To: design team
Subject: kick-off, twin guide rod electric cylinder

Builders of small assembly and packing machines want to replace guided air cylinders with a servo axis. We need an electric cylinder with two guide rods and a moving tool plate for grippers, pushers and light press tools. Plan on 600 a year, as a middle-priced product.

**What it must do**
- Working stroke at least 180 mm.
- Continuous force at the plate at least 600 N, push or pull, with the payload on at full stroke.
- Speed at least 450 mm/s.
- Payload 80 N at the plate's face, with occasional tool torque of 5 N m about the stroke axis.
- At full stroke, the payload may lower the plate by 0.4 mm at most. Free rotation: 0.3° either way.
- Lost motion on reversal at working force: 0.02 mm at most.
- No yielding at the motor's peak torque, in either direction.
- Life 5,000 km of travel.

**What it must fit**
- The 400 W servo that customers standardise on, supplied with the unit: 60 mm square face, spigot 50 x 3 mm, four M5 screws on a 70 mm circle, shaft 14 x 30 mm, 1.27 N m rated, 3.8 N m peak, 3,000 rpm.
- Machine frames with four M8 threads on 154 x 50 mm.
- Customers' drop-in switches must be able to sense home and both ends.
- Retracted, with motor but without leads: 620 mm long, 200 mm wide, 100 mm high. Mass 9 kg at most.

**Where it works**
Indoors, mounted horizontally, in dust and light chips. Nothing has to be held with the power off. Greasing and a motor change must be possible with the unit on its machine.

**Who makes it**
We have sawing, turning, milling, grinding, sheet cutting, light pressing and welding. Regular suppliers cover castings, forgings, extrusions, mouldings, heat treatment, coatings and catalogue drive parts.

**Design reasoning**

**What the brief comes down to**

The motor is given, so force and speed compete for the same power. The payload hangs on a long overhang. The thrust must reach the plate without play, yet three parallel rods must not bind.

**1. A ball screw with 10 mm lead.**
- Speed is 3,000 / 60 x 10 = 500 mm/s. Force is 2π x 1.27 x 0.9 / 0.010 = 718 N.
- A 5 mm lead gives only 250 mm/s. A 16 mm lead gives 449 N.
- A sliding screw at 40% efficiency gives 319 N.
- Peak torque makes 2π x 3.8 x 0.9 / 0.010 = 2,150 N, the load case for every piece in the thrust path.
- I buy a rolled 16 x 10 screw with a preloaded flange nut.

**2. Motor in line.** A motor folded back over the body would shorten the unit, but 64 mm of body plus 60 mm of motor exceeds the 100 mm height. Folded back beside the body, it would meet the rear ends of the guide rods. In line, the retracted unit is 553 mm long.

**3. 200 mm of stroke, plus 4 mm at each end.** Braking and switching delay from full speed take an estimated 3.5 mm. Polyurethane bumpers stand beyond that room.

**Carrying the payload on a 250 mm overhang**

**4. Two 20 mm guide rods, 106 mm apart.**
- Each rod carries 40 N at the plate's face, 254 mm ahead of the front bush's centre. The bushes are 46 mm apart. Bending is 40 x 254² x 300 / (3 x 206,000 x 7,854) = 0.16 mm.
- Bush play of 0.02 mm adds 0.12 mm at the plate, and the moving weight about 0.02 mm: 0.30 mm in all.
- A 16 mm rod would bend 0.39 mm and miss the limit once play is added.

**5. Ball bushes in long housings.**
- The flange is 18 mm thick, too short for two bushes in line. Each rod therefore gets a 76 mm aluminium housing, shrunk into the flange against a shoulder, with a 30 mm bush at each end. The housing bore is relieved under the seat, so the flange's grip does not pinch a bush.
- The payload puts 40 x 300 / 46 = 261 N on each front bush, about 300 N with the moving weight.
- Plain bushes would see about 1,100 N in total. At a friction of 0.12 they drag 130 N and leave under 590 N of thrust. Ball bushes, seals, wiper and keys together drag an estimated 23 N.

**Thrust without play, rods without binding**

**6. A floating joint with a spring in it.**
- A rigid joint would make the driven rod share the side load. The stud's head therefore has 0.5 mm of radial room in its case, more than the plate's 0.30 mm drop.
- Ordinary axial clearance would show as lost motion. A disc spring holds the head on the case floor with about 975 N, above the 718 N working thrust.
- Near 1,100 N of push, the head lands on a hard thrust plate 0.1 mm further on.

**7. Keys in the barrel stop the nut from turning.**
- The round joint cannot be relied on to pass torque to the guide rods. Two acetal keys on the piston run in broached keyways.
- Their 0.1 mm of play, at about 27 mm radius, gives 0.1 / 27 x 10 / 2π = 0.006 mm of lost motion.

**8. A hollow rod over the screw.**
- The rod is 25 mm chromed tube with an 18 mm bore. Its weakest neck, between the shoulder and the M22 thread, has 79 mm²: 2,150 / 79 = 27 MPa.
- A small bearing in a split acetal sleeve supports the screw's tip inside the rod.

**9. Two angular contact bearings, back to back, hold the screw.**
- A locknut clamps the inner rings. A steel retainer clamps the outer rings, which stand 0.6 mm proud of their pocket.
- The retainer's four screws at 1.2 N m give about 6,000 N, so the peak push does not lift it. Bending is about 245 MPa, or 335 MPa if the whole peak push is added. That calls for 42CrMo4.

**Body, switches, grease and motor change**

**10. An extruded barrel.**
- One section gives bore, keyway stock, screw ports and a switch slot in each side. At 600 a year an extrusion die pays, while casting dies for the other bodies do not.
- A ring magnet on the piston works the switches.

**11. One port for air and grease.** A sintered breather lets displaced air through. At home, with the breather out, the port lines up with the nut's grease nipple.

**12. A window over the coupling.** Both clamp screws face it. With the pane off, one clamp screw and four M5 screws release the motor, and the thrust bearings stay closed.

**How each family is made**

- Tool plate and flange: milled from 6061 plate, with the guide positions bored in one set-up; anodised.
- Bearing block, coupling housing, motor adapter: milled from 6061 bar. Spigots align them, and inside corners are round.
- Barrel and front cover: 6063 extrusions, sawn and machined. The barrel is also broached and honed. Neither process is on the brief's list, so a supplier must be found.
- Bush housings and piston: turned from 6061. The piston's key seats are milled.
- Guide rods: hardened chromed shafting, faced and tapped in its soft core.
- Hollow rod: chromed tube, threaded, cross-drilled and honed.
- Rod end, stud, joint case, spacer: turned from C45. The spacer is ground parallel.
- Retainer: turned from 42CrMo4.
- Wear bands, sleeve, keys: turned or milled acetal, since 600 sets do not repay moulds.
- Bumpers, pane, thrust plate: cut from sheet.
- Bought: screw and nut, bearings, bushes, wiper, coupling, magnet, disc spring, breather, nipple, fasteners, motor.

**Order of assembly**

1. Bond the rear bumper into the bearing block and clamp the bearings with the retainer.
2. Fit bands, keys and magnet to the piston and bolt it to the ball nut. Fit grease nipple, tip bearing, clip and sleeve.
3. Pass the screw through the bearings. Add spacer and locknut, holding the screw by its hex socket.
4. Screw the rod end into the rod and the rod into the piston. Tighten against the nut's flats before the keys enter the barrel, then lock with the set screw.
5. Grease, slide on the barrel, bolt it to the block and fit the breather.
6. Fit the cover with its bush, wiper and bumper.
7. Shrink the housings into the flange, press in the bushes, and bolt flange and cover to the barrel.
8. Fit jam nut, joint, guide rods and plate. Tighten the plate's screws with the rod at home, where all three rods line up.
9. Fit coupling, housing, adapter and motor. Tighten both hubs through the window and close it.
10. Run the stroke; check torque, play and noise.

**Check against the brief**

| Target | Verdict |
|---|---|
| Stroke 180 mm | met: 200 mm |
| 600 N continuous | not shown: 718 − 23 = 695 N, but about 480 N if the joint passes on its full side load (see below) |
| 450 mm/s | met: 500 mm/s |
| Payload and torque | met: about 610 N on the worst front bush, static rating about 800 N or more, by make and ball position |
| Drop 0.4 mm | 0.30 mm calculated without the give of the bushes; 0.008 mm in each would use up the rest, so get their stiffness from the maker, then test |
| Free rotation 0.3° | met: 0.13° from bush play |
| Lost motion 0.02 mm | play 0.006 mm, or 0.013 mm if the keys also shift in their seats; reversing 718 N also flexes screw and rod by about 0.015 mm, and nut, bearings and coupling add to that, so the target is missed if elastic give counts: ask the buyer, and if so stiffen the whole drive line, coupling included |
| No yield at peak | met by calculation: of the made pieces the retainer is highest, at 335 MPa against at least 650 MPa for quenched and tempered 42CrMo4 |
| Life 5,000 km | to be tested, above all on the keys and the ball screw, whose maker must first confirm a dynamic rating of 5,700 N for 718 N |
| Motor and frame | met: 50 mm spigot, M5 on 70 mm, 14 mm hub bore; M8 holes on 154 x 50 mm |
| Switches | slots and magnet cover home and both ends; switching to be tested |
| 620 x 200 x 100 mm | met: 553 x 174 x 83 mm |
| 9 kg | met: about 8 kg |
| Grease and motor change in place | ball nut and motor: met, through port and window; guide bushes and keys: no grease port in the model yet, so add one or show that the first fill lasts |
| Dust and light chips | to be tested |
| Middle price | not costed |

**Trade-offs and open points**

- Above about 975 N of push the plate position shifts by up to 0.1 mm.
- The spring also makes the joint slide stiffly. At a friction of 0.1 on two faces it takes 2 x 0.1 x 975 = 195 N to shift it, so the driven rod may take that much side load. At full stroke, rod bush and wear bands would then carry 1,170 + 975 N and drag about 215 N, leaving about 480 N of thrust, and less in pull, which presses the head harder on the case floor. This stays open: the joint needs low-friction facings, or a sum that shows less side load.
- The bumpers are not rated for a driven crash at full speed, so soft limits must be set. A crash after a lost reference stays open: the bumpers must be sized for it.
- The screw runs back under load. Upright use needs a motor with a brake.
- The gap between plate and flange is a pinch point that the host machine must guard; the buyer has yet to confirm this.
- Changing the wiper or bushes means taking off flange and cover.

design.py (build123d, millimetres) builds the pieces and their assembly, and ends with product, the parts list, where each made piece names the folder of its shop programs. Its other words: bodies: what moves as one, the first standing still; joins: how the copies of a body hold; joints: a tree, each at 0 in the pose drawn; stops: copies that meet at the end of a range; couples: gears, screws, belts and cables; order: each copy with the way it comes from, and how far; show: about six seconds of the product at work; stands: false if it is held, hung or bolted down; mounted: what a wall, door or bench holds; carries: the load of its use; yearly: how many are made in a year; spec: the ratings, loads, sizes and flows of such a product; harnesses: wires and cables with their ends, holds and runs, cut to length; tolerances: datums, sizes and fits that matter, by piece. Part 1 of 2:

FILE: design.py
"""Twin guide rod electric cylinder: in-line 400 W servo, 16 x 10 ball screw, 200 mm stroke.

Each piece is built along its own z, which points from the tool plate toward the motor.
"""
from build123d import *

STROKE, LEAD = 200, 10
HOME = -5
OVERRUN = 4  # room to switch and brake beyond each end of the stroke
LIMITS = (HOME - OVERRUN, HOME + STROKE + OVERRUN)
EDGE, LEAD_IN = 0.5, 0.3  # chamfers: outer edges, mouths of fits
SLIP, RUN, SPIGOT_PLAY, PRESS = 0.03, 0.05, 0.08, 0.04  # fits
RAW = 0.3  # play at a face that is not machined
PITCH = {3: 0.5, 4: 0.7, 5: 0.8, 6: 1, 8: 1.25}
CORE = {3: 2.5, 4: 3.3, 5: 4.2, 6: 5, 8: 6.8}
CLEAR = {3: 3.4, 4: 4.5, 5: 5.5, 8: 9}
CBORE = {4: (8, 4.5), 5: (9.5, 5.5), 8: (14, 8.5)}  # diameter, depth
CSINK = 6.8  # for ISO 10642 M3
SCREW_L, SMALL_SCREW_L = 25, 12
RELIEF, FINE_RELIEF = 3, 2  # width of thread reliefs

# Guide unit
PLATE_W, PLATE_H, PLATE_T, PLATE_GAP, PLATE_R = 130, 64, 18, 50, 1
PLATE_M6, PLATE_M5, PLATE_PIN = (104, 48), [(24, 48), (48, 48)], 6
FLANGE_W, FLANGE_H, FLANGE_T = 174, 70, 18
FLANGE_HOLES, FLANGE_PINS, FLANGE_PIN = (154, 50), (104, 46), 4
GUIDE_D, GUIDE_L, GUIDE_SPAN, GUIDE_EDGE = 20, 303, 106, 0.8
GUIDE_RECESS, GUIDE_TAP, PLATE_M5_DEPTH = 2, 20, 10
GUIDE_RECESS_D = GUIDE_D + 0.2  # lets the rods line up with their bushes before they are tightened
HOLDER_NOSE_D, HOLDER_D, HOLDER_REAR_D, HOLDER_FRONT, HOLDER_L = 32.9, 33, 35, 24, 76
HOLDER_SEAT_D, HOLDER_RELIEF_D = HOLDER_D + 0.05, 28.2
GUIDE_BUSH, BALL_PLAY, CUP_PRESS = (GUIDE_D, 28, 30), 0.02, 0.02  # linear ball bearing KH2030: bore, outside, length
SEAL_D = 25
HOLDER_RELIEF = [(GUIDE_BUSH[1], HOLDER_FRONT), (HOLDER_RELIEF_D, HOLDER_FRONT + EDGE),
                 (HOLDER_RELIEF_D, HOLDER_FRONT + FLANGE_T), (GUIDE_BUSH[1], HOLDER_FRONT + FLANGE_T + EDGE)]

# Floating joint and driven rod
CASE_D, CASE_T, CASE_SPAN = 54, 15, 44
STUD_D, STUD_L, STUD_AF, STUD_HEX = 25, 22.5, 22, 8
HEAD_D, HEAD_T, FLOAT = 32, 6, 0.5
THRUST_D, THRUST_T = 32.6, 1
DISC, DISC_SEAT = (14.2, 28, 1), (28.8, 1.2)  # disc spring DIN 2093 B 28, and its pocket in the head
DISC_TRAVEL = 0.1  # the spring holds 975 N as fitted; at 1100 N the head's rim lands on the thrust plate
CASE_RECESS = THRUST_T + DISC_TRAVEL + HEAD_T
JOINT_M, JOINT_PITCH, JOINT_L = 16, 1.5, 32  # rod thread M16x1.5
COLLAR_D, COLLAR_L, COLLAR_AF = 23, 7, 21
ROD_D, ROD_OUT = 25, 8
ROD_BORE, FINE = 18, 1  # tube bore, pitch of the fine threads
PLUG_M, PLUG_L, PLUG_TAP, PLUG_BORE_L = 20, 12, 14, 18
TAIL_M, TAIL_L = 22, 12
VENT_D, VENT_AHEAD = 3, 2.5  # cross hole that vents the rod, and takes a tommy bar to hold it

# Body: screw square and nose diameter as ISO 15552 size 50
BODY, BODY_R, BOLT_SQUARE, NOSE_D = 64, 5, 46.5, 40
COVER_L, BARREL_L, BLOCK_L, HOUSING_L, ADAPTER_T = 30, 247, 33, 48, 6
SLOT_OFFSET, SLOT_MOUTH = 13, 5.2
SLOT_W, SLOT_DEPTH, SLOT_LIP, DIE_R = 6.8, 5, 1.5, 0.35  # for the user's drop-in T-slot switches
BORE, SPIGOT_L, BARREL_TAP = 50, 3, 18
SPIGOT_D = BORE - SPIGOT_PLAY
KEY_W, KEY_PLAY, KEY_SEAT, KEY_H, KEYWAY_TOP = 10, 0.1, 22, 6.5, 29  # keys that keep the piston from turning
KEY_L, KEY_R, KEY_FOOT_L, KEY_FOOT_H = 22, 1, 7, 3.2
BORE_LEAD_IN = 1
PORT_M = 8  # with the rod at home and the breather out, a grease gun's nozzle reaches the nut's nipple here
BREATHER_AF, BREATHER_HEAD, BREATHER_L = 12, 5, 6
COVER_RECESS, MAGNET_ROOM, NOSE_L, COVER_LAND_D = 40, (45, 8), 16, 26
ROD_BUSH, ROD_WIPER, LIP_SQUEEZE = (ROD_D, 28, 12), (ROD_D, 33, 4), 0.1  # ISO 3547 bush
WINDOW, WINDOW_R, PANE, PANE_R, PANE_T, PANE_SPAN = (26, 32), 3.5, (46, 42), 3.5, 2, 36

# Ball screw with a DIN 69051 nut, and piston
SCREW_D, TIP_L, TIP_STEP_D, TRACK_Z, TIP_X = 16, 8, 8, 11, 19
TIP_BEARING, TIP_RACE_D = (6, 13, 5), 8.2  # 686
SEAT_L, LOCK_L, STUB_D, STUB_L = 36, 12, 10, 15  # screw end 12
ABUTMENT_D, ABUTMENT_L, STUB_SOCKET = 17, 4, 4
NUT_D, NUT_L, NUT_FLANGE, NUT_FLANGE_T, NUT_FLATS, NUT_CIRCLE = 28, 42, 48, 10, 40, 38
NUT_TURN = 22.5  # brings the nut's grease hole to face the barrel's port
NIPPLE_M, NIPPLE_L, DUCT_D = 6, 5, 2
PISTON_D, PISTON_L, PISTON_NOSE_D, PISTON_NOSE_L, PISTON_TAP = 49, 45, 35.8, 29, 11.5
BAND, BAND_LAND, BAND_GAP, BAND_PLAY = (46.85, 49.85, 3), 1.2, 1.5, 0.2
MAGNET = (36, 44, 4)
SLEEVE, SLEEVE_LIP, SLEEVE_GAP = (12, ROD_BORE - 0.1, 8.1), 1.5, 3
FRONT_BUMPER, REAR_BUMPER, BUMPER_SEAT = (27, 39.5, 4), (18, 27, 6), (27.5, 1)
SET_M, SET_L, SET_Z, SET_TIP = 4, 6, 7, 1  # set screw that locks the rod, and its brass tip
CLIP, CLIP_GROOVE = (4, 9, 0.7), 0.75  # DIN 6799

# Fixed bearing, coupling and motor
BEARING, RACE_D = (12, 32, 10), 18.4  # 7201, a pair back to back
BLOCK_WALL, BLOCK_HOLE, SHOULDER_D, SHOULDER_RELIEF, NIP = 2, 18, 26, 1, 0.6  # NIP outlasts the pair's width tolerance
REGISTER_D, REGISTER_L, BLOCK_GRIP = 48, 2.5, 9.5
RETAINER, RETAINER_CIRCLE, RETAINER_TAP = (SHOULDER_D, 47.5, 4), 40, 10
SPACER = (12.1, 18, 8)  # brings the locknut out of the block, where spanner and key reach it
LOCKNUT, LOCKNUT_AF, LOCK_SET_M, LOCK_SET_L, LOCK_SET_Z = (12, 22, 8), 19, 3, 4, 5.5
HOUSING_BORE, HOUSING_SCREWS, HOUSING_GRIP, HOUSING_TAP = 40, (53, 22), 17, 10
ADAPTER_HOLE, ADAPTER_SCREWS, ADAPTER_TAP, PANE_TAP, MOTOR_TAP = 34, (34, 52), 8, 8, 15
HUB_D, HUB_L, HUB_GAP, CLAW_BORE, SPIDER_T, SPIDER_HOLE = 32, 10, 12, 18, 10, 14.2  # the shafts reach into the spider
CLAMP_M, CLAMP_Y, CLAMP_Z, CLAMP_TURN = 4, 10.5, 4, 15  # turned so that both screws face the window
MOTOR, MOTOR_FLANGE_T, MOTOR_FLAT, MOTOR_SEAMS, MOTOR_L, CAP_D, CAP_L = 60, 6, 39, (72, 86), 103, 52, 5
MOTOR_CIRCLE, PILOT_D, PILOT_L, SHAFT_D, SHAFT_L = 70, 50, 3, 14, 30  # servo 60 face
BOX, BOX_Z, LEAD_Z, LEAD_Y = (30, 11, 36), 66, (83, 92), -5
CASE_SCREW_CIRCLE, CASE_SCREW_Z, CASE_SCREW_HEAD = 55, 98, (4.5, 2.5)
GROMMET_D, GROMMET_L, GROMMET_TILT = 9, 6, 55

# Stations along the axis, from the front of the flange
AXIS_Z = FLANGE_H / 2
X_PLATE = -PLATE_GAP - PLATE_T
X_STUD = CASE_RECESS - HEAD_T - PLATE_GAP
X_NOSE = FLANGE_T - NOSE_L
X_BARREL = FLANGE_T + COVER_L
X_BLOCK = X_BARREL + BARREL_L
X_HOUSING = X_BLOCK + BLOCK_L
X_WINDOW = X_HOUSING + HOUSING_L / 2
X_ADAPTER = X_HOUSING + HOUSING_L
X_MOTOR = X_ADAPTER + ADAPTER_T
X_BEARING = X_BLOCK + BLOCK_WALL
X_RETAINER = X_BEARING + 2 * BEARING[2]
X_LOCKNUT = X_RETAINER + SPACER[2]
X_TIP_BEARING = TIP_X + TIP_L - TIP_BEARING[2]
X_BUMPER = X_BLOCK - SPIGOT_L + BUMPER_SEAT[1] - REAR_BUMPER[2]
X_NUT = X_BUMPER + LIMITS[0] - NUT_FLANGE_T
X_PISTON = X_NUT - PISTON_L
ROD_L = ROD_OUT + X_PISTON + TAIL_L
VENT_Z = ROD_L - TAIL_L - VENT_AHEAD
PORT_Z = X_NUT + NUT_FLANGE_T / 2 - HOME - X_BARREL
COVER_FLOOR = X_PISTON - FRONT_BUMPER[2] - LIMITS[1] - FLANGE_T
BUSH_FLOOR = COVER_FLOOR - ROD_BUSH[2]
REGISTER_FLOOR = BLOCK_WALL + 2 * BEARING[2] - NIP
PILOT_DEPTH = PILOT_L + 0.5
GROOVE_W = BAND[2] + BAND_PLAY
GROOVES = (PISTON_NOSE_L + BAND_LAND, PISTON_L - BAND_LAND - GROOVE_W)
KEY_Z = (PISTON_NOSE_L + PISTON_L) / 2
CLIP_Z = TIP_L - TIP_BEARING[2] - CLIP_GROOVE


def grid(w, h):
    return [(-w / 2, -h / 2), (w / 2, -h / 2), (w / 2, h / 2), (-w / 2, h / 2)]


def pair(span):
    return [(-span / 2, 0), (span / 2, 0)]


def on_circle(d, angles):
    return [tuple(Vector(d / 2, 0).rotate(Axis.Z, a))[:2] for a in angles]


GUIDES, BOLTS = pair(GUIDE_SPAN), grid(BOLT_SQUARE, BOLT_SQUARE)
TOOL_HOLES = [p for size in PLATE_M5 for p in grid(*size)]
NUT_HOLES = on_circle(NUT_CIRCLE, [NUT_TURN + a for a in (-45, 0, 45, 135, 180, 225)])
RETAINER_HOLES = on_circle(RETAINER_CIRCLE, range(0, 360, 90))
MOTOR_HOLES = on_circle(MOTOR_CIRCLE, range(45, 360, 90))
UP = (Align.CENTER, Align.CENTER, Align.MIN)


def front(z):
    return Plane((0, 0, z), (1, 0, 0), (0, 0, -1))


def rear(z):
    return Plane.XY.offset(z)


def side(r, z, angle=90):
    """A face r from the axis that looks outward: 90 is the top, 0 the far side."""
    return Plane((r, 0, z), (0, 1, 0), (1, 0, 0)).location if angle == 0 else Rot(Z=angle) * side(r, z, 0)


def boss(d, z0, z1, mode=Mode.ADD):
    with Locations((0, 0, z0)):
        Cylinder(d / 2, z1 - z0, align=UP, mode=mode)


def bore(d, z0, z1):
    boss(d, z0, z1, Mode.SUBTRACT)


def groove(d, z0, width):
    with BuildSketch(rear(z0)) as ring:
        Circle(BODY)
        Circle(d / 2, mode=Mode.SUBTRACT)
    extrude(ring.sketch, width, mode=Mode.SUBTRACT)


def relief_d(d, pitch):
    return d - 1.4 * pitch


def tapped(m, depth):
    """A blind thread, drilled three pitches deeper."""
    Hole(m / 2, depth)
    Hole(CORE[m] / 2, depth + 3 * PITCH[m])


def rims(piece, *places):
    """The round edges about the axis at each (diameter, z)."""
    return [e for e in piece.edges().filter_by(GeomType.CIRCLE) for d, z in places
            if abs(2 * e.radius - d) < 0.005 and (e.arc_center - Vector(0, 0, z)).length < 0.005]


def slab(w, h, r, length):
    with BuildPart() as p:
        with BuildSketch():
            RectangleRounded(w, h, r)
        extrude(amount=length)
        chamfer(p.edges().filter_by(Plane.XY), EDGE)
    return p.part


def ring(inside, outside, length, edge=0):
    with BuildPart() as p:
        boss(outside, 0, length)
        bore(inside, 0, length)
        if edge:
            chamfer(rims(p, (outside, 0), (outside, length)), edge)
    return p.part


def slit(width):
    """Splits a ring on its far side."""
    Box(BODY, width, BODY, align=(Align.MIN, Align.CENTER, Align.CENTER), mode=Mode.SUBTRACT)


def body_section(hole, port):
    """The extruded section: one switch slot in each side, a screw port in each corner."""
    with BuildSketch() as s:
        RectangleRounded(BODY, BODY, BODY_R)
        outline = s.vertices()
        with PolarLocations(BODY / 2, 4), Locations((-SLOT_DEPTH, SLOT_OFFSET)):
            Rectangle(SLOT_DEPTH, SLOT_MOUTH, align=(Align.MIN, Align.CENTER), mode=Mode.SUBTRACT)
            Rectangle(SLOT_DEPTH - SLOT_LIP, SLOT_W, align=(Align.MIN, Align.CENTER), mode=Mode.SUBTRACT)
        fillet([v for v in s.vertices() if min(v.distance_to(o) for o in outline) > 1], DIE_R)
        Circle(hole / 2, mode=Mode.SUBTRACT)
        with Locations(BOLTS):
            Circle(port / 2, mode=Mode.SUBTRACT)
    return s.sketch


def barrel_section(stock=0):
    """stock is what the die leaves in bore and keyways, for honing and broaching."""
    with BuildSketch() as s:
        add(body_section(BORE - stock, CORE[8]))
        RectangleRounded(KEY_W - stock, 2 * KEYWAY_TOP - stock, DIE_R, mode=Mode.SUBTRACT)
    return s.sketch


def make_tool_plate():
    with BuildPart() as p:
        add(slab(PLATE_W, PLATE_H, PLATE_R, PLATE_T))
        with Locations(front(0)):
            Hole(PLATE_PIN / 2)
            for m, places in ((8, GUIDES), (5, pair(CASE_SPAN))):
                with Locations(places):
                    CounterBoreHole(CLEAR[m] / 2, CBORE[m][0] / 2, CBORE[m][1])
            with Locations(grid(*PLATE_M6)):
                Hole(6 / 2)
            with Locations(TOOL_HOLES):
                tapped(5, PLATE_M5_DEPTH)
        with Locations(rear(PLATE_T)), Locations(GUIDES):
            Hole(GUIDE_RECESS_D / 2, GUIDE_RECESS)
    return p.part


def make_flange():
    with BuildPart() as p:
        add(slab(FLANGE_W, FLANGE_H, PLATE_R, FLANGE_T))
        Hole(NOSE_D / 2)
        with Locations(GUIDES):
            Hole(HOLDER_D / 2)
        chamfer([e for e in p.edges().filter_by(GeomType.CIRCLE) if e.radius > GUIDE_D / 2], LEAD_IN)
        with Locations(front(0)), Locations(BOLTS):
            CounterBoreHole(CLEAR[8] / 2, CBORE[8][0] / 2, CBORE[8][1])
        with Locations(grid(*FLANGE_HOLES)):
            Hole(CLEAR[8] / 2)
        with Locations(grid(*FLANGE_PINS)):
            Hole(FLANGE_PIN / 2)
    return p.part


def make_bush_housing():
    shoulder, nose = HOLDER_FRONT + FLANGE_T, HOLDER_NOSE_D
    with BuildPart() as p:
        with BuildSketch(Plane.XZ):  # the nose slips through the flange, and a short taper leads onto the seat
            Polygon((0, 0), (nose / 2, 0), (nose / 2, HOLDER_FRONT), (HOLDER_SEAT_D / 2, HOLDER_FRONT + EDGE),
                    (HOLDER_SEAT_D / 2, shoulder), (HOLDER_REAR_D / 2, shoulder),
                    (HOLDER_REAR_D / 2, HOLDER_L), (0, HOLDER_L), align=None)
        revolve(axis=Axis.Z)
        bore(GUIDE_BUSH[1], 0, HOLDER_L)
        with BuildSketch(Plane.XZ):  # relieved under the seat, so that the flange's grip does not pinch a bush
            Polygon(*[(d / 2, z) for d, z in HOLDER_RELIEF], align=None)
        revolve(axis=Axis.Z, mode=Mode.SUBTRACT)
        chamfer(rims(p, (nose, 0), (HOLDER_REAR_D, HOLDER_L)), 2 * EDGE)
        chamfer(rims(p, (GUIDE_BUSH[1], 0), (GUIDE_BUSH[1], HOLDER_L)), EDGE)
    return p.part


def make_guide_rod():
    """Cut from h6 shafting, which is sold hardened, ground and chromed."""
    with BuildPart() as p:
        boss(GUIDE_D, 0, GUIDE_L)
        chamfer(p.edges().filter_by(GeomType.CIRCLE), GUIDE_EDGE)
        with Locations(front(0)):
            tapped(8, GUIDE_TAP)
    return p.part


def make_joint_case():
    """Packed with grease; the disc spring holds the stud's head on its floor, with room to float sideways."""
    with BuildPart() as p:
        boss(CASE_D, 0, CASE_T)
        chamfer(p.edges().filter_by(GeomType.CIRCLE), EDGE)
        bore(STUD_D + 2 * FLOAT, 0, CASE_T)
        bore(HEAD_D + 2 * FLOAT, 0, CASE_RECESS)
        with Locations(pair(CASE_SPAN)):
            Hole(5 / 2)
    return p.part


def make_joint_stud():
    with BuildPart() as p:
        boss(HEAD_D, 0, HEAD_T)
        boss(STUD_D, HEAD_T, STUD_L)
        chamfer(rims(p, (HEAD_D, 0), (HEAD_D, HEAD_T), (STUD_D, STUD_L)), EDGE)
        bore(JOINT_M, 0, STUD_L)
        bore(DISC_SEAT[0], 0, DISC_SEAT[1])
        with BuildSketch(rear(STUD_L - STUD_HEX)):
            Circle(STUD_D)
            RegularPolygon(STUD_AF / 2, 6, major_radius=False, mode=Mode.SUBTRACT)
        extrude(amount=STUD_HEX, mode=Mode.SUBTRACT)
    return p.part


def make_thrust_plate():
    """Hard strip that keeps spring and head off the aluminium tool plate."""
    with BuildPart() as p:
        boss(THRUST_D, 0, THRUST_T)
    return p.part


def make_rod_end():
    """Screwed into the hollow rod on the bench, with thread lock; z = 0 is the face that seats on it."""
    tip = -COLLAR_L - JOINT_L
    with BuildPart() as p:
        with BuildSketch():
            Circle(COLLAR_D / 2)
            RegularPolygon(COLLAR_AF / 2, 6, major_radius=False, mode=Mode.INTERSECT)
        extrude(amount=-COLLAR_L)
        boss(JOINT_M, tip, -COLLAR_L)
        boss(PLUG_M, 0, PLUG_L)
        chamfer(rims(p, (JOINT_M, tip), (PLUG_M, PLUG_L)), 2 * EDGE)
        groove(relief_d(JOINT_M, JOINT_PITCH), -COLLAR_L - RELIEF, RELIEF)
        groove(relief_d(PLUG_M, FINE), 0, FINE_RELIEF)
    return p.part


def make_hollow_rod():
    """Cut from hollow piston rod, which is sold ground and chromed; the bore is honed for the tip sleeve."""
    shoulder = ROD_L - TAIL_L
    with BuildPart() as p:
        boss(ROD_D, 0, shoulder)
        boss(TAIL_M, shoulder, ROD_L)
        groove(relief_d(TAIL_M, FINE), shoulder, FINE_RELIEF)
        bore(ROD_BORE, 0, ROD_L)
        bore(PLUG_M - FINE, 0, PLUG_BORE_L)
        bore(PLUG_M, 0, PLUG_TAP)
        chamfer(rims(p, (ROD_D, 0), (TAIL_M, ROD_L)), GUIDE_EDGE)
        chamfer(rims(p, (ROD_BORE, ROD_L)), EDGE)
        with Locations(side(ROD_D / 2, VENT_Z)):
            Hole(VENT_D / 2)
    return p.part


def make_front_cover():
    """Carries rod bush, wiper and front bumper; its recess takes the piston's nose at full stroke."""
    end = COVER_L + SPIGOT_L
    with BuildPart() as p:
        extrude(body_section(COVER_LAND_D, CLEAR[8]), COVER_L)
        boss(NOSE_D - SPIGOT_PLAY, -NOSE_L, 0)
        boss(SPIGOT_D, COVER_L, end)
        bore(COVER_LAND_D, -NOSE_L, end)
        bore(ROD_BUSH[1], BUSH_FLOOR, end)
        bore(ROD_WIPER[1], -NOSE_L, ROD_WIPER[2] - NOSE_L)
        bore(COVER_RECESS, COVER_FLOOR, end)
        bore(MAGNET_ROOM[0], end - MAGNET_ROOM[1], end)
        chamfer(rims(p, (NOSE_D - SPIGOT_PLAY, -NOSE_L), (SPIGOT_D, end), (ROD_WIPER[1], -NOSE_L),
                     (ROD_BUSH[1], COVER_FLOOR)), EDGE)
    return p.part


def make_barrel():
    with BuildPart() as p:
        extrude(barrel_section(), BARREL_L)
        with Locations(front(0), rear(BARREL_L)):
            CounterSinkHole(BORE / 2 - EDGE, BORE / 2 + BORE_LEAD_IN, SPIGOT_L, counter_sink_angle=90)
            with Locations(BOLTS):
                Hole(8 / 2, BARREL_TAP)
        with Locations(side(BODY / 2, PORT_Z, 0)):
            Hole(PORT_M / 2, BODY / 4)
    return p.part


def make_piston():
    with BuildPart() as p:
        boss(PISTON_NOSE_D, 0, PISTON_NOSE_L)
        boss(PISTON_D, PISTON_NOSE_L, PISTON_L)
        for z in GROOVES:
            groove(BAND[0], z, GROOVE_W)
        bore(TAIL_M, 0, TAIL_L)
        bore(NUT_D, TAIL_L, PISTON_L)
        chamfer(rims(p, (PISTON_NOSE_D, 0), (PISTON_D, PISTON_NOSE_L), (PISTON_D, PISTON_L), (NUT_D, PISTON_L)), LEAD_IN)
        with Locations(rear(PISTON_L)), Locations(NUT_HOLES):
            tapped(5, PISTON_TAP)
        with Locations(side(KEY_SEAT, KEY_Z), side(KEY_SEAT, KEY_Z, 270)):
            Box(KEY_W, PISTON_L, KEY_H, align=UP, mode=Mode.SUBTRACT)
            Hole(3 / 2, KEY_SEAT / 2)
        with Locations(side(PISTON_NOSE_D / 2, SET_Z)):
            Hole(SET_M / 2, PISTON_NOSE_D / 2)
    return p.part


def make_wear_band():
    with BuildPart() as p:
        add(ring(*BAND))
        slit(BAND_GAP)
    return p.part


def make_key():
    """Its foot sits between the wear bands; its long flanks bridge them and run greased in the keyway."""
    with BuildPart() as p:
        Box(KEY_W - KEY_PLAY, KEY_FOOT_L, KEY_FOOT_H, align=UP)
        with BuildSketch(rear(KEY_FOOT_H)):
            RectangleRounded(KEY_W - KEY_PLAY, KEY_L, KEY_R)
        extrude(amount=KEY_H - KEY_FOOT_H)
        with Locations(rear(KEY_H)):
            CounterSinkHole(CLEAR[3] / 2, CSINK / 2, counter_sink_angle=90)
    return p.part


def make_tip_sleeve():
    """Sprung over the tip bearing, it stands still and the greased rod slides on it; air passes through its slit."""
    with BuildPart() as p:
        add(ring(*SLEEVE, EDGE))
        chamfer(rims(p, (SLEEVE[0], 0), (SLEEVE[0], SLEEVE[2])), EDGE)
        bore(TIP_BEARING[1], SLEEVE_LIP, SLEEVE[2] - SLEEVE_LIP)
        slit(SLEEVE_GAP)
    return p.part


def make_front_bumper():
    return ring(*FRONT_BUMPER)


def make_rear_bumper():
    return ring(*REAR_BUMPER)


def make_spacer():
    return ring(*SPACER, LEAD_IN)


def make_retainer():
    """Clamps the outer rings, which stand NIP proud of the floor; its screws take 1.2 N m and thread lock."""
    with BuildPart() as p:
        add(ring(*RETAINER, LEAD_IN))
        with Locations(RETAINER_HOLES):
            Hole(CLEAR[4] / 2)
    return p.part


def make_bearing_block():
    with BuildPart() as p:
        add(slab(BODY, BODY, BODY_R, BLOCK_L))
        boss(SPIGOT_D, -SPIGOT_L, 0)
        bore(BLOCK_HOLE, -SPIGOT_L, BLOCK_L)
        bore(BUMPER_SEAT[0], -SPIGOT_L, BUMPER_SEAT[1] - SPIGOT_L)
        bore(SHOULDER_D, BLOCK_WALL - SHOULDER_RELIEF, BLOCK_L)
        bore(BEARING[1], BLOCK_WALL, BLOCK_L)  # housing seat 7201, H7
        bore(REGISTER_D, REGISTER_FLOOR, BLOCK_L)
        chamfer(rims(p, (SPIGOT_D, -SPIGOT_L), (BEARING[1], REGISTER_FLOOR), (REGISTER_D, BLOCK_L)), LEAD_IN)
        with Locations(rear(BLOCK_L)):
            with Locations(BOLTS):
                CounterBoreHole(CLEAR[8] / 2, CBORE[8][0] / 2, BLOCK_L - BLOCK_GRIP)
            with Locations(grid(*HOUSING_SCREWS)):
                tapped(4, HOUSING_TAP)
        with Locations(rear(REGISTER_FLOOR)), Locations(RETAINER_HOLES):
            tapped(4, RETAINER_TAP)
    return p.part


def make_coupling_housing():
    rebate = side(BODY / 2 - PANE_T, HOUSING_L / 2)
    with BuildPart() as p:
        add(slab(BODY, BODY, BODY_R, HOUSING_L))
        boss(REGISTER_D - SPIGOT_PLAY, -REGISTER_L, 0)
        bore(HOUSING_BORE, -REGISTER_L, HOUSING_L)
        chamfer(rims(p, (REGISTER_D - SPIGOT_PLAY, -REGISTER_L), (HOUSING_BORE, HOUSING_L)), LEAD_IN)
        with BuildSketch(rebate):
            RectangleRounded(*PANE, PANE_R)
        extrude(amount=PANE_T, mode=Mode.SUBTRACT)
        with BuildSketch(rebate):
            RectangleRounded(*WINDOW, WINDOW_R)
        extrude(amount=-BODY / 2, mode=Mode.SUBTRACT)
        with Locations(rebate), Locations(pair(PANE_SPAN)):
            tapped(3, PANE_TAP)
        with Locations(rear(HOUSING_L)):
            with Locations(grid(*HOUSING_SCREWS)):
                CounterBoreHole(CLEAR[4] / 2, CBORE[4][0] / 2, HOUSING_L - HOUSING_GRIP)
            with Locations(MOTOR_HOLES):
                tapped(5, MOTOR_TAP)
            with Locations(grid(*ADAPTER_SCREWS)):
                tapped(3, ADAPTER_TAP)
    return p.part


def make_window_pane():
    with BuildPart() as p:
        with BuildSketch():
            RectangleRounded(PANE[0] - 2 * RAW, PANE[1] - 2 * RAW, PANE_R)
            with Locations(pair(PANE_SPAN)):
                Circle(CLEAR[3] / 2, mode=Mode.SUBTRACT)
        extrude(amount=PANE_T)
    return p.part


def make_motor_adapter():
    with BuildPart() as p:
        add(slab(BODY, BODY, BODY_R, ADAPTER_T))
        boss(HOUSING_BORE - SPIGOT_PLAY, -REGISTER_L, 0)
        bore(ADAPTER_HOLE, -REGISTER_L, ADAPTER_T)
        bore(PILOT_D, ADAPTER_T - PILOT_DEPTH, ADAPTER_T)  # servo 60 input
        chamfer(rims(p, (HOUSING_BORE - SPIGOT_PLAY, -REGISTER_L), (PILOT_D, ADAPTER_T)), LEAD_IN)
        with Locations(rear(ADAPTER_T)):
            with Locations(MOTOR_HOLES):
                Hole(CLEAR[5] / 2)
            with Locations(grid(*ADAPTER_SCREWS)):
                CounterSinkHole(CLEAR[3] / 2, CSINK / 2, counter_sink_angle=90)
    return p.part


# Bought parts
def make_ball_screw():
    """Rolled; the supplier machines its ends and shrinks on the abutment collar. The ball track is drawn plain"""
    shoulder = X_BEARING - TIP_X
    end = shoulder + SEAT_L + STUB_L
    with BuildPart() as p:
        boss(TIP_BEARING[0], 0, TIP_L)
        groove(CLIP[0], CLIP_Z, CLIP_GROOVE)
        boss(TIP_STEP_D, TIP_L, TRACK_Z)
        boss(SCREW_D, TRACK_Z, shoulder)
        boss(ABUTMENT_D, shoulder - ABUTMENT_L, shoulder)
        boss(BEARING[0], shoulder, shoulder + SEAT_L)
        boss(STUB_D, shoulder + SEAT_L, end)
        with BuildSketch(rear(end)):  # a hex key holds the screw while the locknut is tightened
            RegularPolygon(STUB_SOCKET / 2, 6, major_radius=False)
        extrude(amount=-STUB_SOCKET, mode=Mode.SUBTRACT)
    return p.part


def make_ball_nut():
    with BuildPart() as p:
        with BuildSketch():
            Circle(NUT_FLANGE / 2)
            Rectangle(NUT_FLANGE, NUT_FLATS, rotation=NUT_TURN, mode=Mode.INTERSECT)
            with Locations(NUT_HOLES):
                Circle(CLEAR[5] / 2, mode=Mode.SUBTRACT)
        extrude(amount=NUT_FLANGE_T)
        boss(NUT_D - SLIP, NUT_FLANGE_T - NUT_L, 0)
        Hole(SCREW_D / 2)
        with Locations(side(NUT_FLANGE / 2, NUT_FLANGE_T / 2, 0)):  # grease hole, through to the balls
            Hole(NIPPLE_M / 2, NIPPLE_L + 2)
            Hole(DUCT_D / 2, NUT_FLANGE / 2)
    return p.part


def claws(start):
    """Two opposite sectors of 45 degrees."""
    with BuildSketch() as s:
        for a in (start, start + 180):
            Polygon((0, 0), *on_circle(2 * HUB_D, (a - 22.5, a + 22.5)), align=None)
        Circle(HUB_D / 2, mode=Mode.INTERSECT)
        Circle(CLAW_BORE / 2, mode=Mode.SUBTRACT)
    return s.sketch


def make_hub(shaft, way):
    """A slit clamp hub; z = 0 is the middle of the coupling, and way the side that the hub lies on."""
    with BuildPart() as p:
        with Locations((0, 0, way * (HUB_GAP + HUB_L) / 2)):
            Cylinder(HUB_D / 2, HUB_L)
            Hole(shaft / 2)
            slit(1)
            with Locations(Pos(CLAMP_Y, 0) * side(CLAMP_Z, 0)):
                Cylinder(CBORE[CLAMP_M][0] / 2, HUB_D, align=UP, mode=Mode.SUBTRACT)
                Hole(CLEAR[CLAMP_M] / 2, CLAMP_Z)
                Hole(CLAMP_M / 2)
        extrude(Pos(Z=way * HUB_GAP / 2) * claws(45 * way), (HUB_GAP + SPIDER_T) / 2, dir=(0, 0, -way))
    return p.part


def make_spider():
    with BuildPart() as p:
        with BuildSketch():
            Circle(HUB_D / 2 - EDGE)
            Circle(SPIDER_HOLE / 2, mode=Mode.SUBTRACT)
            add([claws(45), claws(-45)], mode=Mode.SUBTRACT)
        extrude(amount=SPIDER_T / 2, both=True)
    return p.part


def grommet(z):
    return Pos(LEAD_Y, MOTOR / 2 + BOX[1]) * side(0, z, 90 - GROMMET_TILT)


def make_motor():
    with BuildPart() as p:
        with BuildSketch():
            RectangleRounded(MOTOR, MOTOR, 4)
            with Locations(MOTOR_HOLES):
                Circle(CLEAR[5] / 2, mode=Mode.SUBTRACT)
        extrude(amount=MOTOR_FLANGE_T)
        for z0, z1 in zip((MOTOR_FLANGE_T, *MOTOR_SEAMS), (*MOTOR_SEAMS, MOTOR_L)):  # stator, end shield, encoder case
            with BuildSketch(rear(z0)) as s:
                Rectangle(MOTOR, MOTOR)
                with Locations(grid(MOTOR, MOTOR)):
                    RectangleRounded(MOTOR - MOTOR_FLAT, MOTOR - MOTOR_FLAT, 5, mode=Mode.SUBTRACT)
                chamfer([v for v in s.vertices() if max(abs(v.X), abs(v.Y)) > MOTOR / 2 - EDGE], 3 * EDGE)
            extrude(amount=z1 - z0)
            chamfer(p.edges().group_by(Axis.Z)[-1], EDGE)
        boss(CAP_D, MOTOR_L, MOTOR_L + CAP_L)
        fillet(rims(p, (CAP_D, MOTOR_L + CAP_L)), 3)
        with Locations(rear(CASE_SCREW_Z)), PolarLocations(CASE_SCREW_CIRCLE / 2, 4, 45):  # screws of the encoder case
            Cylinder(CASE_SCREW_HEAD[0] / 2 + 1, MOTOR_L, align=UP, mode=Mode.SUBTRACT)
            Cylinder(CASE_SCREW_HEAD[0] / 2, CASE_SCREW_HEAD[1], align=UP)
        with Locations((0, (MOTOR + BOX[1] - 1) / 2, BOX_Z)):
            Box(BOX[0], BOX[1] + 1, BOX[2], align=UP)
        fillet(p.edges().group_by(Axis.Y)[-1], 2)
        with Locations([grommet(z) for z in LEAD_Z]):
            Cylinder(GROMMET_D / 2, 2 * GROMMET_L)
        boss(PILOT_D - SLIP, -PILOT_L, 0)
        bore(SHAFT_D + RUN, -PILOT_L, SHAFT_L)
    return p.part


def make_motor_shaft():
    with BuildPart() as p:
        boss(SHAFT_D, -SHAFT_L, SHAFT_L)
    return p.part


def make_guide_bush():
    """Its cup, balls and two wiper seals are drawn as one"""
    inside, outside, length = GUIDE_BUSH
    with BuildPart() as p:
        add(ring(inside + BALL_PLAY, outside + CUP_PRESS, length, LEAD_IN))
        with Locations(front(0), rear(length)):
            Hole(SEAL_D / 2, EDGE)
    return p.part


def make_rod_bush():
    """Split, bronze-backed and lined; drawn as a plain ring with its bore as fitted"""
    inside, outside, length = ROD_BUSH
    return ring(inside + RUN, outside + PRESS, length, LEAD_IN)


def make_wiper(inside, outside, length):
    """The PU lip and the steel case that is pressed in are drawn as one"""
    with BuildPart() as p:
        with BuildSketch(Plane.XZ):
            lip, heel, rim = inside / 2 - LIP_SQUEEZE, inside / 2 + EDGE, (outside + PRESS) / 2
            Polygon((lip, 0), (heel + EDGE, 0), (heel + 1, 1.5), (heel + 2, 0), (rim, 0), (rim, length),
                    (heel, length), (heel, 2), (lip, 1), align=None)
        revolve(axis=Axis.Z)
    return p.part


def make_screw(m, length, head="cap"):
    """Socket screws: ISO 4762 cap, ISO 7380 button, ISO 10642 countersunk."""
    with BuildPart() as p:
        boss(m, -length, 0)
        chamfer(rims(p, (m, -length)), min(0.12 * m, 0.6))
        top, key = 0, {3: 2, 5: 3}.get(m)
        if head == "cap":
            top, (d, key) = m, {3: (5.5, 2.5), 4: (7, 3), 5: (8.5, 4), 8: (13, 6)}[m]
            boss(d, 0, top)
            chamfer(rims(p, (d, top)), m / 10)
        elif head == "button":
            top = 0.55 * m
            boss(1.9 * m, 0, top)
            fillet(rims(p, (1.9 * m, top)), 0.5 * m)
        elif head == "countersunk":
            with Locations(front(0)):
                Cone(1.12 * m, m / 2, 0.62 * m, align=UP)
        with BuildSketch(rear(top)):
            RegularPolygon(key / 2, 6, major_radius=False)
        extrude(amount=-m / 2, mode=Mode.SUBTRACT)
    return p.part


def make_set_screw(m, length):
    """Its brass tip bears on a thread without bruising it."""
    with BuildPart() as p:
        boss(m, SET_TIP - length, 0)
        boss(0.7 * m, -length, 0)
        with BuildSketch():
            RegularPolygon(m / 4, 6, major_radius=False)
        extrude(amount=-m / 2, mode=Mode.SUBTRACT)
    return p.part


def make_locknut():
    """Its face is ground square to the thread; it is tightened to 6.5 N m, then locked by its set screw."""
    with BuildPart() as p:
        add(ring(*LOCKNUT, EDGE))
        Box(LOCKNUT_AF, LOCKNUT_AF, LOCKNUT[2], align=UP, mode=Mode.INTERSECT)
        with Locations(side(LOCKNUT_AF / 2, LOCK_SET_Z)):
            Hole(LOCK_SET_M / 2, LOCKNUT_AF / 2)
    return p.part


def make_disc_spring():
    """As fitted, pressed 0.5 lower than it stands free."""
    with BuildPart() as p:
        with BuildSketch(Plane.XZ):
            r0, r1, t, high = DISC[0] / 2, DISC[1] / 2, DISC[2], DISC_SEAT[1] + DISC_TRAVEL
            Polygon((r0, 0), (r1, high - t), (r1, high), (r0, t), align=None)
        revolve(axis=Axis.Z)
    return p.part


def make_nipple():
    """Its ball valve is left out"""
    with BuildPart() as p:
        boss(NIPPLE_M, -NIPPLE_L, 0)
        CounterSinkHole(DUCT_D / 2, DUCT_D, counter_sink_angle=90)
        Box(NIPPLE_M, 0.8, 1.2, mode=Mode.SUBTRACT)
    return p.part


def make_thin_nut(m):
    """ISO 8675, the fine-pitch form of ISO 4035."""
    flats, t = 1.5 * m, m / 2
    with BuildPart() as p:
        add(ring(m, flats + 4, t))
        chamfer(rims(p, (flats + 4, 0), (flats + 4, t)), 1.9)
        with BuildSketch():
            RegularPolygon(flats / 2, 6, major_radius=False)
        extrude(amount=t, mode=Mode.INTERSECT)
    return p.part


def make_breather():
    """Air passes through its porous bronze core, which is drawn solid"""
    with BuildPart() as p:
        with BuildSketch():
            RegularPolygon(BREATHER_AF / 2, 6, major_radius=False)
        extrude(amount=BREATHER_HEAD)
        boss(PORT_M, -BREATHER_L, 0)
    return p.part


def make_clip():
    with BuildPart() as p:
        add(ring(*CLIP))
        slit(0.8 * CLIP[0])
    return p.part


def at(x, y=0, z=0):
    """A place beside the cylinder's axis, with the piece's z toward the motor."""
    return Pos(x, y, AXIS_Z + z) * Plane.YZ.location


def facing(x, y=0, z=0):
    """The same, with the piece's z toward the tool plate."""
    return at(x, y, z) * Rot(X=180)

if __name__ == "__main__":
    m8, m5, m3 = make_screw(8, SCREW_L), make_screw(5, SCREW_L), make_screw(3, SMALL_SCREW_L, "countersunk")
    bush_x = (-HOLDER_FRONT, HOLDER_L - HOLDER_FRONT - GUIDE_BUSH[2])
    bearing_x = (X_BEARING, X_BEARING + BEARING[2])
    coupling = at(X_WINDOW) * Rot(Z=CLAMP_TURN)
    assembly = Compound(children=[
        at(0) * make_flange(),  # Flange-1
        *[at(-HOLDER_FRONT, *g) * make_bush_housing() for g in GUIDES],  # Bush housing
        *[at(x, *g) * make_guide_bush() for x in bush_x for g in GUIDES],  # Guide bush
        *[facing(CBORE[8][1], *b) * make_screw(8, SCREW_L + COVER_L) for b in BOLTS],  # Flange screw
        at(FLANGE_T) * make_front_cover(),  # Front cover-1
        at(X_NOSE) * make_wiper(*ROD_WIPER),  # Rod wiper-1
        at(FLANGE_T + BUSH_FLOOR) * make_rod_bush(),  # Rod bush-1
        at(FLANGE_T + COVER_FLOOR) * make_front_bumper(),  # Front bumper-1
        at(X_BARREL) * make_barrel(),  # Barrel-1
        at(X_BARREL) * side(BODY / 2, PORT_Z, 0) * make_breather(),  # Breather-1
        at(X_BLOCK) * make_bearing_block(),  # Bearing block-1
        *[at(X_BLOCK + BLOCK_GRIP, *b) * m8 for b in BOLTS],  # Block screw
        at(X_BUMPER) * make_rear_bumper(),  # Rear bumper-1
        *[at(x) * ring(RACE_D + RUN, *BEARING[1:], LEAD_IN) for x in bearing_x],  # Bearing outer ring
        *[at(x) * ring(BEARING[0], RACE_D, BEARING[2]) for x in bearing_x],  # Bearing inner ring
        at(X_RETAINER) * make_retainer(),  # Retainer-1
        *[at(X_RETAINER + RETAINER[2], *h) * make_screw(4, SMALL_SCREW_L) for h in RETAINER_HOLES],  # Retainer screw, thread lock
        at(X_HOUSING) * make_coupling_housing(),  # Coupling housing-1
        *[at(X_HOUSING + HOUSING_GRIP, *h) * make_screw(4, SCREW_L) for h in grid(*HOUSING_SCREWS)],  # Housing screw
        at(X_WINDOW) * side(BODY / 2 - PANE_T, 0) * make_window_pane(),  # Window pane-1
        *[at(X_WINDOW, *h) * side(BODY / 2, 0) * make_screw(3, 8, "button") for h in pair(PANE_SPAN)],  # Pane screw
        at(X_ADAPTER) * make_motor_adapter(),  # Motor adapter-1
        *[at(X_MOTOR, *h) * m3 for h in grid(*ADAPTER_SCREWS)],  # Adapter screw
        at(X_MOTOR) * make_motor(),  # Servo motor-1
        at(X_MOTOR) * make_motor_shaft(),  # Motor shaft-1
        *[at(X_MOTOR + MOTOR_FLANGE_T, *h) * m5 for h in MOTOR_HOLES],  # Motor screw
        at(TIP_X) * make_ball_screw(),  # Ball screw-1
        at(X_RETAINER) * make_spacer(),  # Spacer-1
        at(X_LOCKNUT) * make_locknut(),  # Locknut, thread lock-1
        at(X_LOCKNUT) * side(BEARING[0] / 2 + LOCK_SET_L, LOCK_SET_Z) * make_set_screw(LOCK_SET_M, LOCK_SET_L),  # Locknut set screw-1
        at(X_TIP_BEARING) * ring(TIP_RACE_D + RUN, *TIP_BEARING[1:], LEAD_IN),  # Tip bearing outer ring-1
        at(X_TIP_BEARING) * ring(TIP_BEARING[0], TIP_RACE_D, TIP_BEARING[2]),  # Tip bearing inner ring-1
        at(X_TIP_BEARING + (TIP_BEARING[2] - SLEEVE[2]) / 2) * make_tip_sleeve(),  # Tip sleeve-1
        at(TIP_X + CLIP_Z) * make_clip(),  # Tip clip-1
        coupling * make_hub(STUB_D, -1),  # Front hub-1
        coupling * make_spider(),  # Spider-1
        coupling * make_hub(SHAFT_D, 1),  # Rear hub-1
        *[coupling * Pos(CLAMP_Y, 0) * side(CLAMP_Z, z) * make_screw(CLAMP_M, SMALL_SCREW_L) for z, _ in pair(HUB_GAP + HUB_L)],  # Clamp screw
        at(X_NUT) * make_ball_nut(),  # Ball nut-1
        at(X_NUT) * side(NUT_FLANGE / 2 - EDGE, NUT_FLANGE_T / 2, 0) * make_nipple(),  # Grease nipple-1
        *[at(X_NUT + NUT_FLANGE_T, *h) * make_screw(5, 20, "button") for h in NUT_HOLES],  # Piston screw, thread lock
        at(X_PISTON) * make_piston(),  # Piston-1
        *[at(X_PISTON + z + BAND_PLAY / 2) * make_wear_band() for z in GROOVES],  # Wear band
        *[at(X_PISTON) * side(KEY_SEAT, KEY_Z, a) * make_key() for a in (90, 270)],  # Key
        *[at(X_PISTON) * side(KEY_SEAT + KEY_H, KEY_Z, a) * m3 for a in (90, 270)],  # Key screw, thread lock
        at(X_PISTON + PISTON_NOSE_L - MAGNET[2]) * ring(*MAGNET),  # Magnet ring-1
        at(X_PISTON) * side(TAIL_M / 2 + SET_L, SET_Z) * make_set_screw(SET_M, SET_L),  # Set screw, thread lock-1
        at(-ROD_OUT) * make_hollow_rod(),  # Hollow rod-1
        at(-ROD_OUT) * make_rod_end(),  # Rod end-1
        at(X_STUD + STUD_L) * Rot(Z=30) * make_thin_nut(JOINT_M),  # Jam nut-1
        at(X_STUD) * make_joint_stud(),  # Joint stud-1
        at(THRUST_T - PLATE_GAP) * make_disc_spring(),  # Disc spring-1
        at(-PLATE_GAP) * make_thrust_plate(),  # Thrust plate-1
        at(-PLATE_GAP) * make_joint_case(),  # Joint case-1
        at(X_PLATE) * make_tool_plate(),  # Tool plate-1
        *[facing(X_PLATE + CBORE[5][1], *h) * m5 for h in pair(CASE_SPAN)],  # Joint screw
        *[at(-PLATE_GAP - GUIDE_RECESS, *g) * make_guide_rod() for g in GUIDES],  # Guide rod
        *[facing(X_PLATE + CBORE[8][1], *g) * m8 for g in GUIDES],  # Guide screw
    ])


def copies(name, n):
    return [f"{name}-{i + 1}" for i in range(n)]


def made(folder, material, finish, **more):
    return {"folder": folder, "material": material, "finish": finish, **more}


def bought(name, finish, **more):
    return {"bought": name, "finish": finish, **more}


def thread(male, d, pitch, z0, z1):
    return {"male": male, "d": d, "pitch": pitch, "from": [0, 0, z0], "to": [0, 0, z1]}


def cross_thread(d, way, r0, r1, z):
    """A tapped hole square to the axis."""
    return {"male": False, "d": d, "pitch": PITCH[d], "from": [way[0] * r0, way[1] * r0, z], "to": [way[0] * r1, way[1] * r1, z]}


def set_screw(m, length):
    return bought(f"brass-tipped socket set screw M{m}x{length}", BLACK, threads=[thread(True, m, PITCH[m], 0, SET_TIP - length)])


def turns(travel):
    """Degrees of the motor for so many millimetres of the rod."""
    return travel * 360 / LEAD


def put(names, way, travel):
    return {"put": [names] if isinstance(names, str) else names, "from": way, "travel": travel}


def motor_lead(name, z, kind, d, amps, length, y):
    """A lead to the user's servo drive, which holds fuse and overload trip; drawn short and without its plug"""
    mouth = Plane(at(X_MOTOR) * grommet(z)).offset(GROMMET_L)
    x = X_MOTOR + z
    return {"name": name,
            "ends": {"motor": {"on": "Servo motor-1", "by": "lead", "at": list(mouth.origin), "out": list(mouth.z_dir)},
                     "drive": {"by": "open", "at": [x - 22, y, d], "out": [0.3, -0.5, 0.8]}},
            "runs": [["motor", length, [x - 2, 24, 82], [x - 10, 50, 50], "drive"]],
            "cables": [{"kind": kind, "d": d, "from": "motor", "to": "drive", "amps": amps}]}


FRONT, REAR, ABOVE, BELOW = [-1, 0, 0], [1, 0, 0], [0, 0, 1], [0, 0, -1]
ALU, STEEL, POM, PU = "aluminium 6061-T6", "steel C45", "acetal (POM)", "rubber PU"
ALLOY = "alloy steel 42CrMo4"
ANODISED, BLACK = "anodised aluminium", "blackened steel"
SERVO = "AC servo motor, 60 flange, 220 V 400 W 1.27 N m 3000 rpm, with encoder"
BALL_SCREW = "rolled ball screw 16 x 10, class 7, machined ends, with preloaded DIN 69051 flange nut"
TIP = "BEARING 686"
ANGULAR = "angular contact ball bearing 7201, 12 x 32 x 10, sealed, for paired mounting"
COUPLING = "backlash-free compact jaw coupling 32 x 32, 98 Shore A, 12.5 N m, clamp hubs, bores 10 and 14, spider bored 14.2"


def hub(way):
    z = way * (HUB_GAP + HUB_L) / 2
    return bought(COUPLING, "aluminium", material=ALU, threads=[
        {"male": False, "d": CLAMP_M, "pitch": PITCH[CLAMP_M], "from": [CLAMP_Y, -EDGE, z], "to": [CLAMP_Y, -CLAMP_Y, z]}])


product = {
    "name": "Twin guide rod electric cylinder",
    "yearly": 600,
    "pieces": {
        "Tool plate": made("tool_plate", ALU, ANODISED),
        "Flange": made("flange", ALU, ANODISED),
        "Bush housing": made("bush_housing", ALU, ANODISED),
        "Guide rod": made("guide_rod", "hardened shaft steel", "chrome"),
        "Joint case": made("joint_case", STEEL, "nickel"),
        "Joint stud": made("joint_stud", STEEL, "nickel", threads=[thread(False, JOINT_M, JOINT_PITCH, DISC_SEAT[1], STUD_L)]),
        "Thrust plate": made("thrust_plate", "spring steel", "steel"),
        "Rod end": made("rod_end", STEEL, "nickel", threads=[
            thread(True, JOINT_M, JOINT_PITCH, -COLLAR_L - JOINT_L, -COLLAR_L - RELIEF),
            thread(True, PLUG_M, FINE, FINE_RELIEF, PLUG_L)]),
        "Hollow rod": made("hollow_rod", STEEL, "chrome", threads=[
            thread(False, PLUG_M, FINE, 0, PLUG_TAP), thread(True, TAIL_M, FINE, ROD_L - TAIL_L + FINE_RELIEF, ROD_L)]),
        "Front cover": made("front_cover", "aluminium 6063-T6", ANODISED),
        "Barrel": made("barrel", "aluminium 6063-T6", ANODISED),
        "Piston": made("piston", ALU, "aluminium", threads=[thread(False, TAIL_M, FINE, 0, TAIL_L)]),
        "Wear band": made("wear_band", POM, "white plastic", flexible=True),
        "Key": made("key", POM, "white plastic"),
        "Tip sleeve": made("tip_sleeve", POM, "white plastic"),
        "Front bumper": made("front_bumper", PU, "black rubber"),
        "Rear bumper": made("rear_bumper", PU, "black rubber"),
        "Bearing block": made("bearing_block", ALU, ANODISED),
        "Retainer": made("retainer", ALLOY, BLACK),
        "Spacer": made("spacer", STEEL, BLACK),
        "Coupling housing": made("coupling_housing", ALU, ANODISED),
        "Window pane": made("window_pane", "acrylic", "clear"),
        "Motor adapter": made("motor_adapter", ALU, ANODISED),
        "Servo motor": bought(SERVO, "black paint", grams=1260),
        "Motor shaft": bought(SERVO, "steel", grams=70),
        "Ball screw": bought(BALL_SCREW, "steel", material="hardened shaft steel", threads=[
            thread(True, SCREW_D, LEAD, TRACK_Z, X_BEARING - TIP_X - ABUTMENT_L),
            thread(True, BEARING[0], FINE, X_BEARING - TIP_X + SEAT_L - LOCK_L, X_BEARING - TIP_X + SEAT_L)]),
        "Ball nut": bought(BALL_SCREW, "steel", material="case-hardening steel 16MnCr5", threads=[
            thread(False, SCREW_D, LEAD, NUT_FLANGE_T - NUT_L, NUT_FLANGE_T),
            cross_thread(NIPPLE_M, (1, 0), NUT_FLANGE / 2, NUT_FLANGE / 2 - NIPPLE_L - 2, NUT_FLANGE_T / 2)]),
        "Grease nipple": bought("flush funnel-type grease nipple, taper thread M6x1", "brass",
                                threads=[thread(True, NIPPLE_M, PITCH[NIPPLE_M], 0, -NIPPLE_L)]),
        # balls, cage and seals are drawn as part of the outer ring
        "Bearing outer ring": bought(ANGULAR, "steel", material="bearing steel 100Cr6"),
        "Bearing inner ring": bought(ANGULAR, "steel", material="bearing steel 100Cr6"),
        "Tip bearing outer ring": bought(TIP, "steel"),  # shielded, greased for life
        "Tip bearing inner ring": bought(TIP, "steel"),
        "Front hub": hub(-1),
        "Rear hub": hub(1),
        "Spider": bought(COUPLING, "red plastic", material=PU),
        "Guide bush": bought("linear ball bearing KH2030-PP, 20 x 28 x 30, greased, with a wiper seal at each end", "steel",
                             material="bearing steel 100Cr6", grams=33),
        "Rod bush": bought("PTFE-lined wrapped bush ISO 3547 25 x 28 x 12", "bronze", material="phosphor bronze"),
        "Rod wiper": bought("steel-cased press-in wiper 25 x 33 x 4, light lip", "black rubber", material=PU),
        "Disc spring": bought("disc spring DIN 2093 B 28, 28 x 14.2 x 1, free height 1.8", BLACK, material="spring steel"),
        "Magnet ring": bought("NdFeB ring magnet 44 x 36 x 4", "nickel", grams=15),
        "Locknut, thread lock": bought("precision bearing locknut M12x1, 19 square x 8, as on BK 12 supports", BLACK, threads=[
            thread(False, LOCKNUT[0], FINE, 0, LOCKNUT[2]), cross_thread(LOCK_SET_M, (0, 1), LOCKNUT_AF / 2, LOCKNUT[0] / 2, LOCK_SET_Z)]),
        "Locknut set screw": set_screw(LOCK_SET_M, LOCK_SET_L),
        "Jam nut": bought("ISO4035 M16x1.5", "nickel"),
        "Tip clip": bought("DIN6799 4", BLACK),
        "Flange screw": bought("ISO4762 M8x55", BLACK),
        "Block screw": bought("ISO4762 M8x25", BLACK),
        "Guide screw": bought("ISO4762 M8x25", BLACK),
        "Joint screw": bought("ISO4762 M5x25", BLACK),
        "Housing screw": bought("ISO4762 M4x25", BLACK),
        "Motor screw": bought("ISO4762 M5x25", "zinc steel"),
        "Piston screw, thread lock": bought("ISO7380 M5x20", BLACK),
        "Retainer screw, thread lock": bought("ISO4762 M4x12", BLACK),
        "Clamp screw": bought("ISO4762 M4x12", BLACK),
        "Adapter screw": bought("ISO10642 M3x12", "zinc steel"),
        "Pane screw": bought("ISO7380 M3x8", "zinc steel"),
        "Key screw, thread lock": bought("ISO10642 M3x12", "zinc steel"),
        "Set screw, thread lock": set_screw(SET_M, SET_L),
        "Breather": bought("sintered bronze breather plug M8x1", "brass", threads=[thread(True, PORT_M, FINE, 0, -BREATHER_L)]),
    },
    "bodies": {
        "frame": ["Flange-1"],
        "spindle": ["Ball screw-1", *copies("Bearing inner ring", 2), "Spacer-1", "Locknut, thread lock-1", "Locknut set screw-1",
                    "Tip bearing inner ring-1", "Tip clip-1", "Front hub-1", "Spider-1", "Rear hub-1", *copies("Clamp screw", 2), "Motor shaft-1"],
        "slide": ["Piston-1", "Ball nut-1", *copies("Piston screw, thread lock", 6), *copies("Wear band", 2), *copies("Key", 2),
                  *copies("Key screw, thread lock", 2), "Magnet ring-1", "Grease nipple-1", "Set screw, thread lock-1", "Hollow rod-1", "Rod end-1",
                  "Jam nut-1", "Joint stud-1", "Disc spring-1", "Thrust plate-1", "Joint case-1", "Tool plate-1", *copies("Joint screw", 2),
                  *copies("Guide rod", 2), *copies("Guide screw", 2)],
    },
    "joins": [
        *[[h, "Flange-1", "press"] for h in copies("Bush housing", 2)],  # shrunk: chilled, into the warmed flange
        *[[b, h, "press"] for b, h in zip(copies("Guide bush", 4), 2 * copies("Bush housing", 2))],
        ["Rod bush-1", "Front cover-1", "press"], ["Rod wiper-1", "Front cover-1", "press"],
        *[[b, "Piston-1", "snap"] for b in copies("Wear band", 2)],  # split rings sprung into grooves, with no barb
        ["Tip sleeve-1", "Tip bearing outer ring-1", "snap"],
        ["Magnet ring-1", "Piston-1", "glue"], ["Front bumper-1", "Front cover-1", "glue"],
        ["Rear bumper-1", "Bearing block-1", "glue"],
        ["Front hub-1", "Ball screw-1", "clamp"], ["Rear hub-1", "Motor shaft-1", "clamp"],
    ],
    "joints": [  # the powered servo holds a position; the ball screw does not lock itself, and there is no brake
        {"name": "motor", "type": "hinge", "on": "frame", "moves": "spindle", "at": [X_BEARING + BEARING[2], 0, AXIS_Z],
         "axis": REAR, "range": [turns(s) for s in LIMITS]},
        {"name": "stroke", "type": "slide", "on": "frame", "moves": "slide", "at": [FLANGE_T, 0, AXIS_Z],
         "axis": FRONT, "range": list(LIMITS)},
    ],
    "couples": [{"follows": "stroke", "drive": "motor", "ratio": LEAD / 360, "between": ["Ball nut-1", "Ball screw-1"]}],
    "stops": [{"joint": "stroke", "at": LIMITS[0], "between": ["Ball nut-1", "Rear bumper-1"]},
              {"joint": "stroke", "at": LIMITS[1], "between": ["Piston-1", "Front bumper-1"]}],
    "harnesses": [motor_lead("Power lead", LEAD_Z[0], "4x0.5 motor cable", 6, 2.8, 124, 72),  # U, V, W and the motor's earth
                  motor_lead("Encoder lead", LEAD_Z[1], "4x0.14 screened encoder cable", 5, 0.2, 132, 78)],
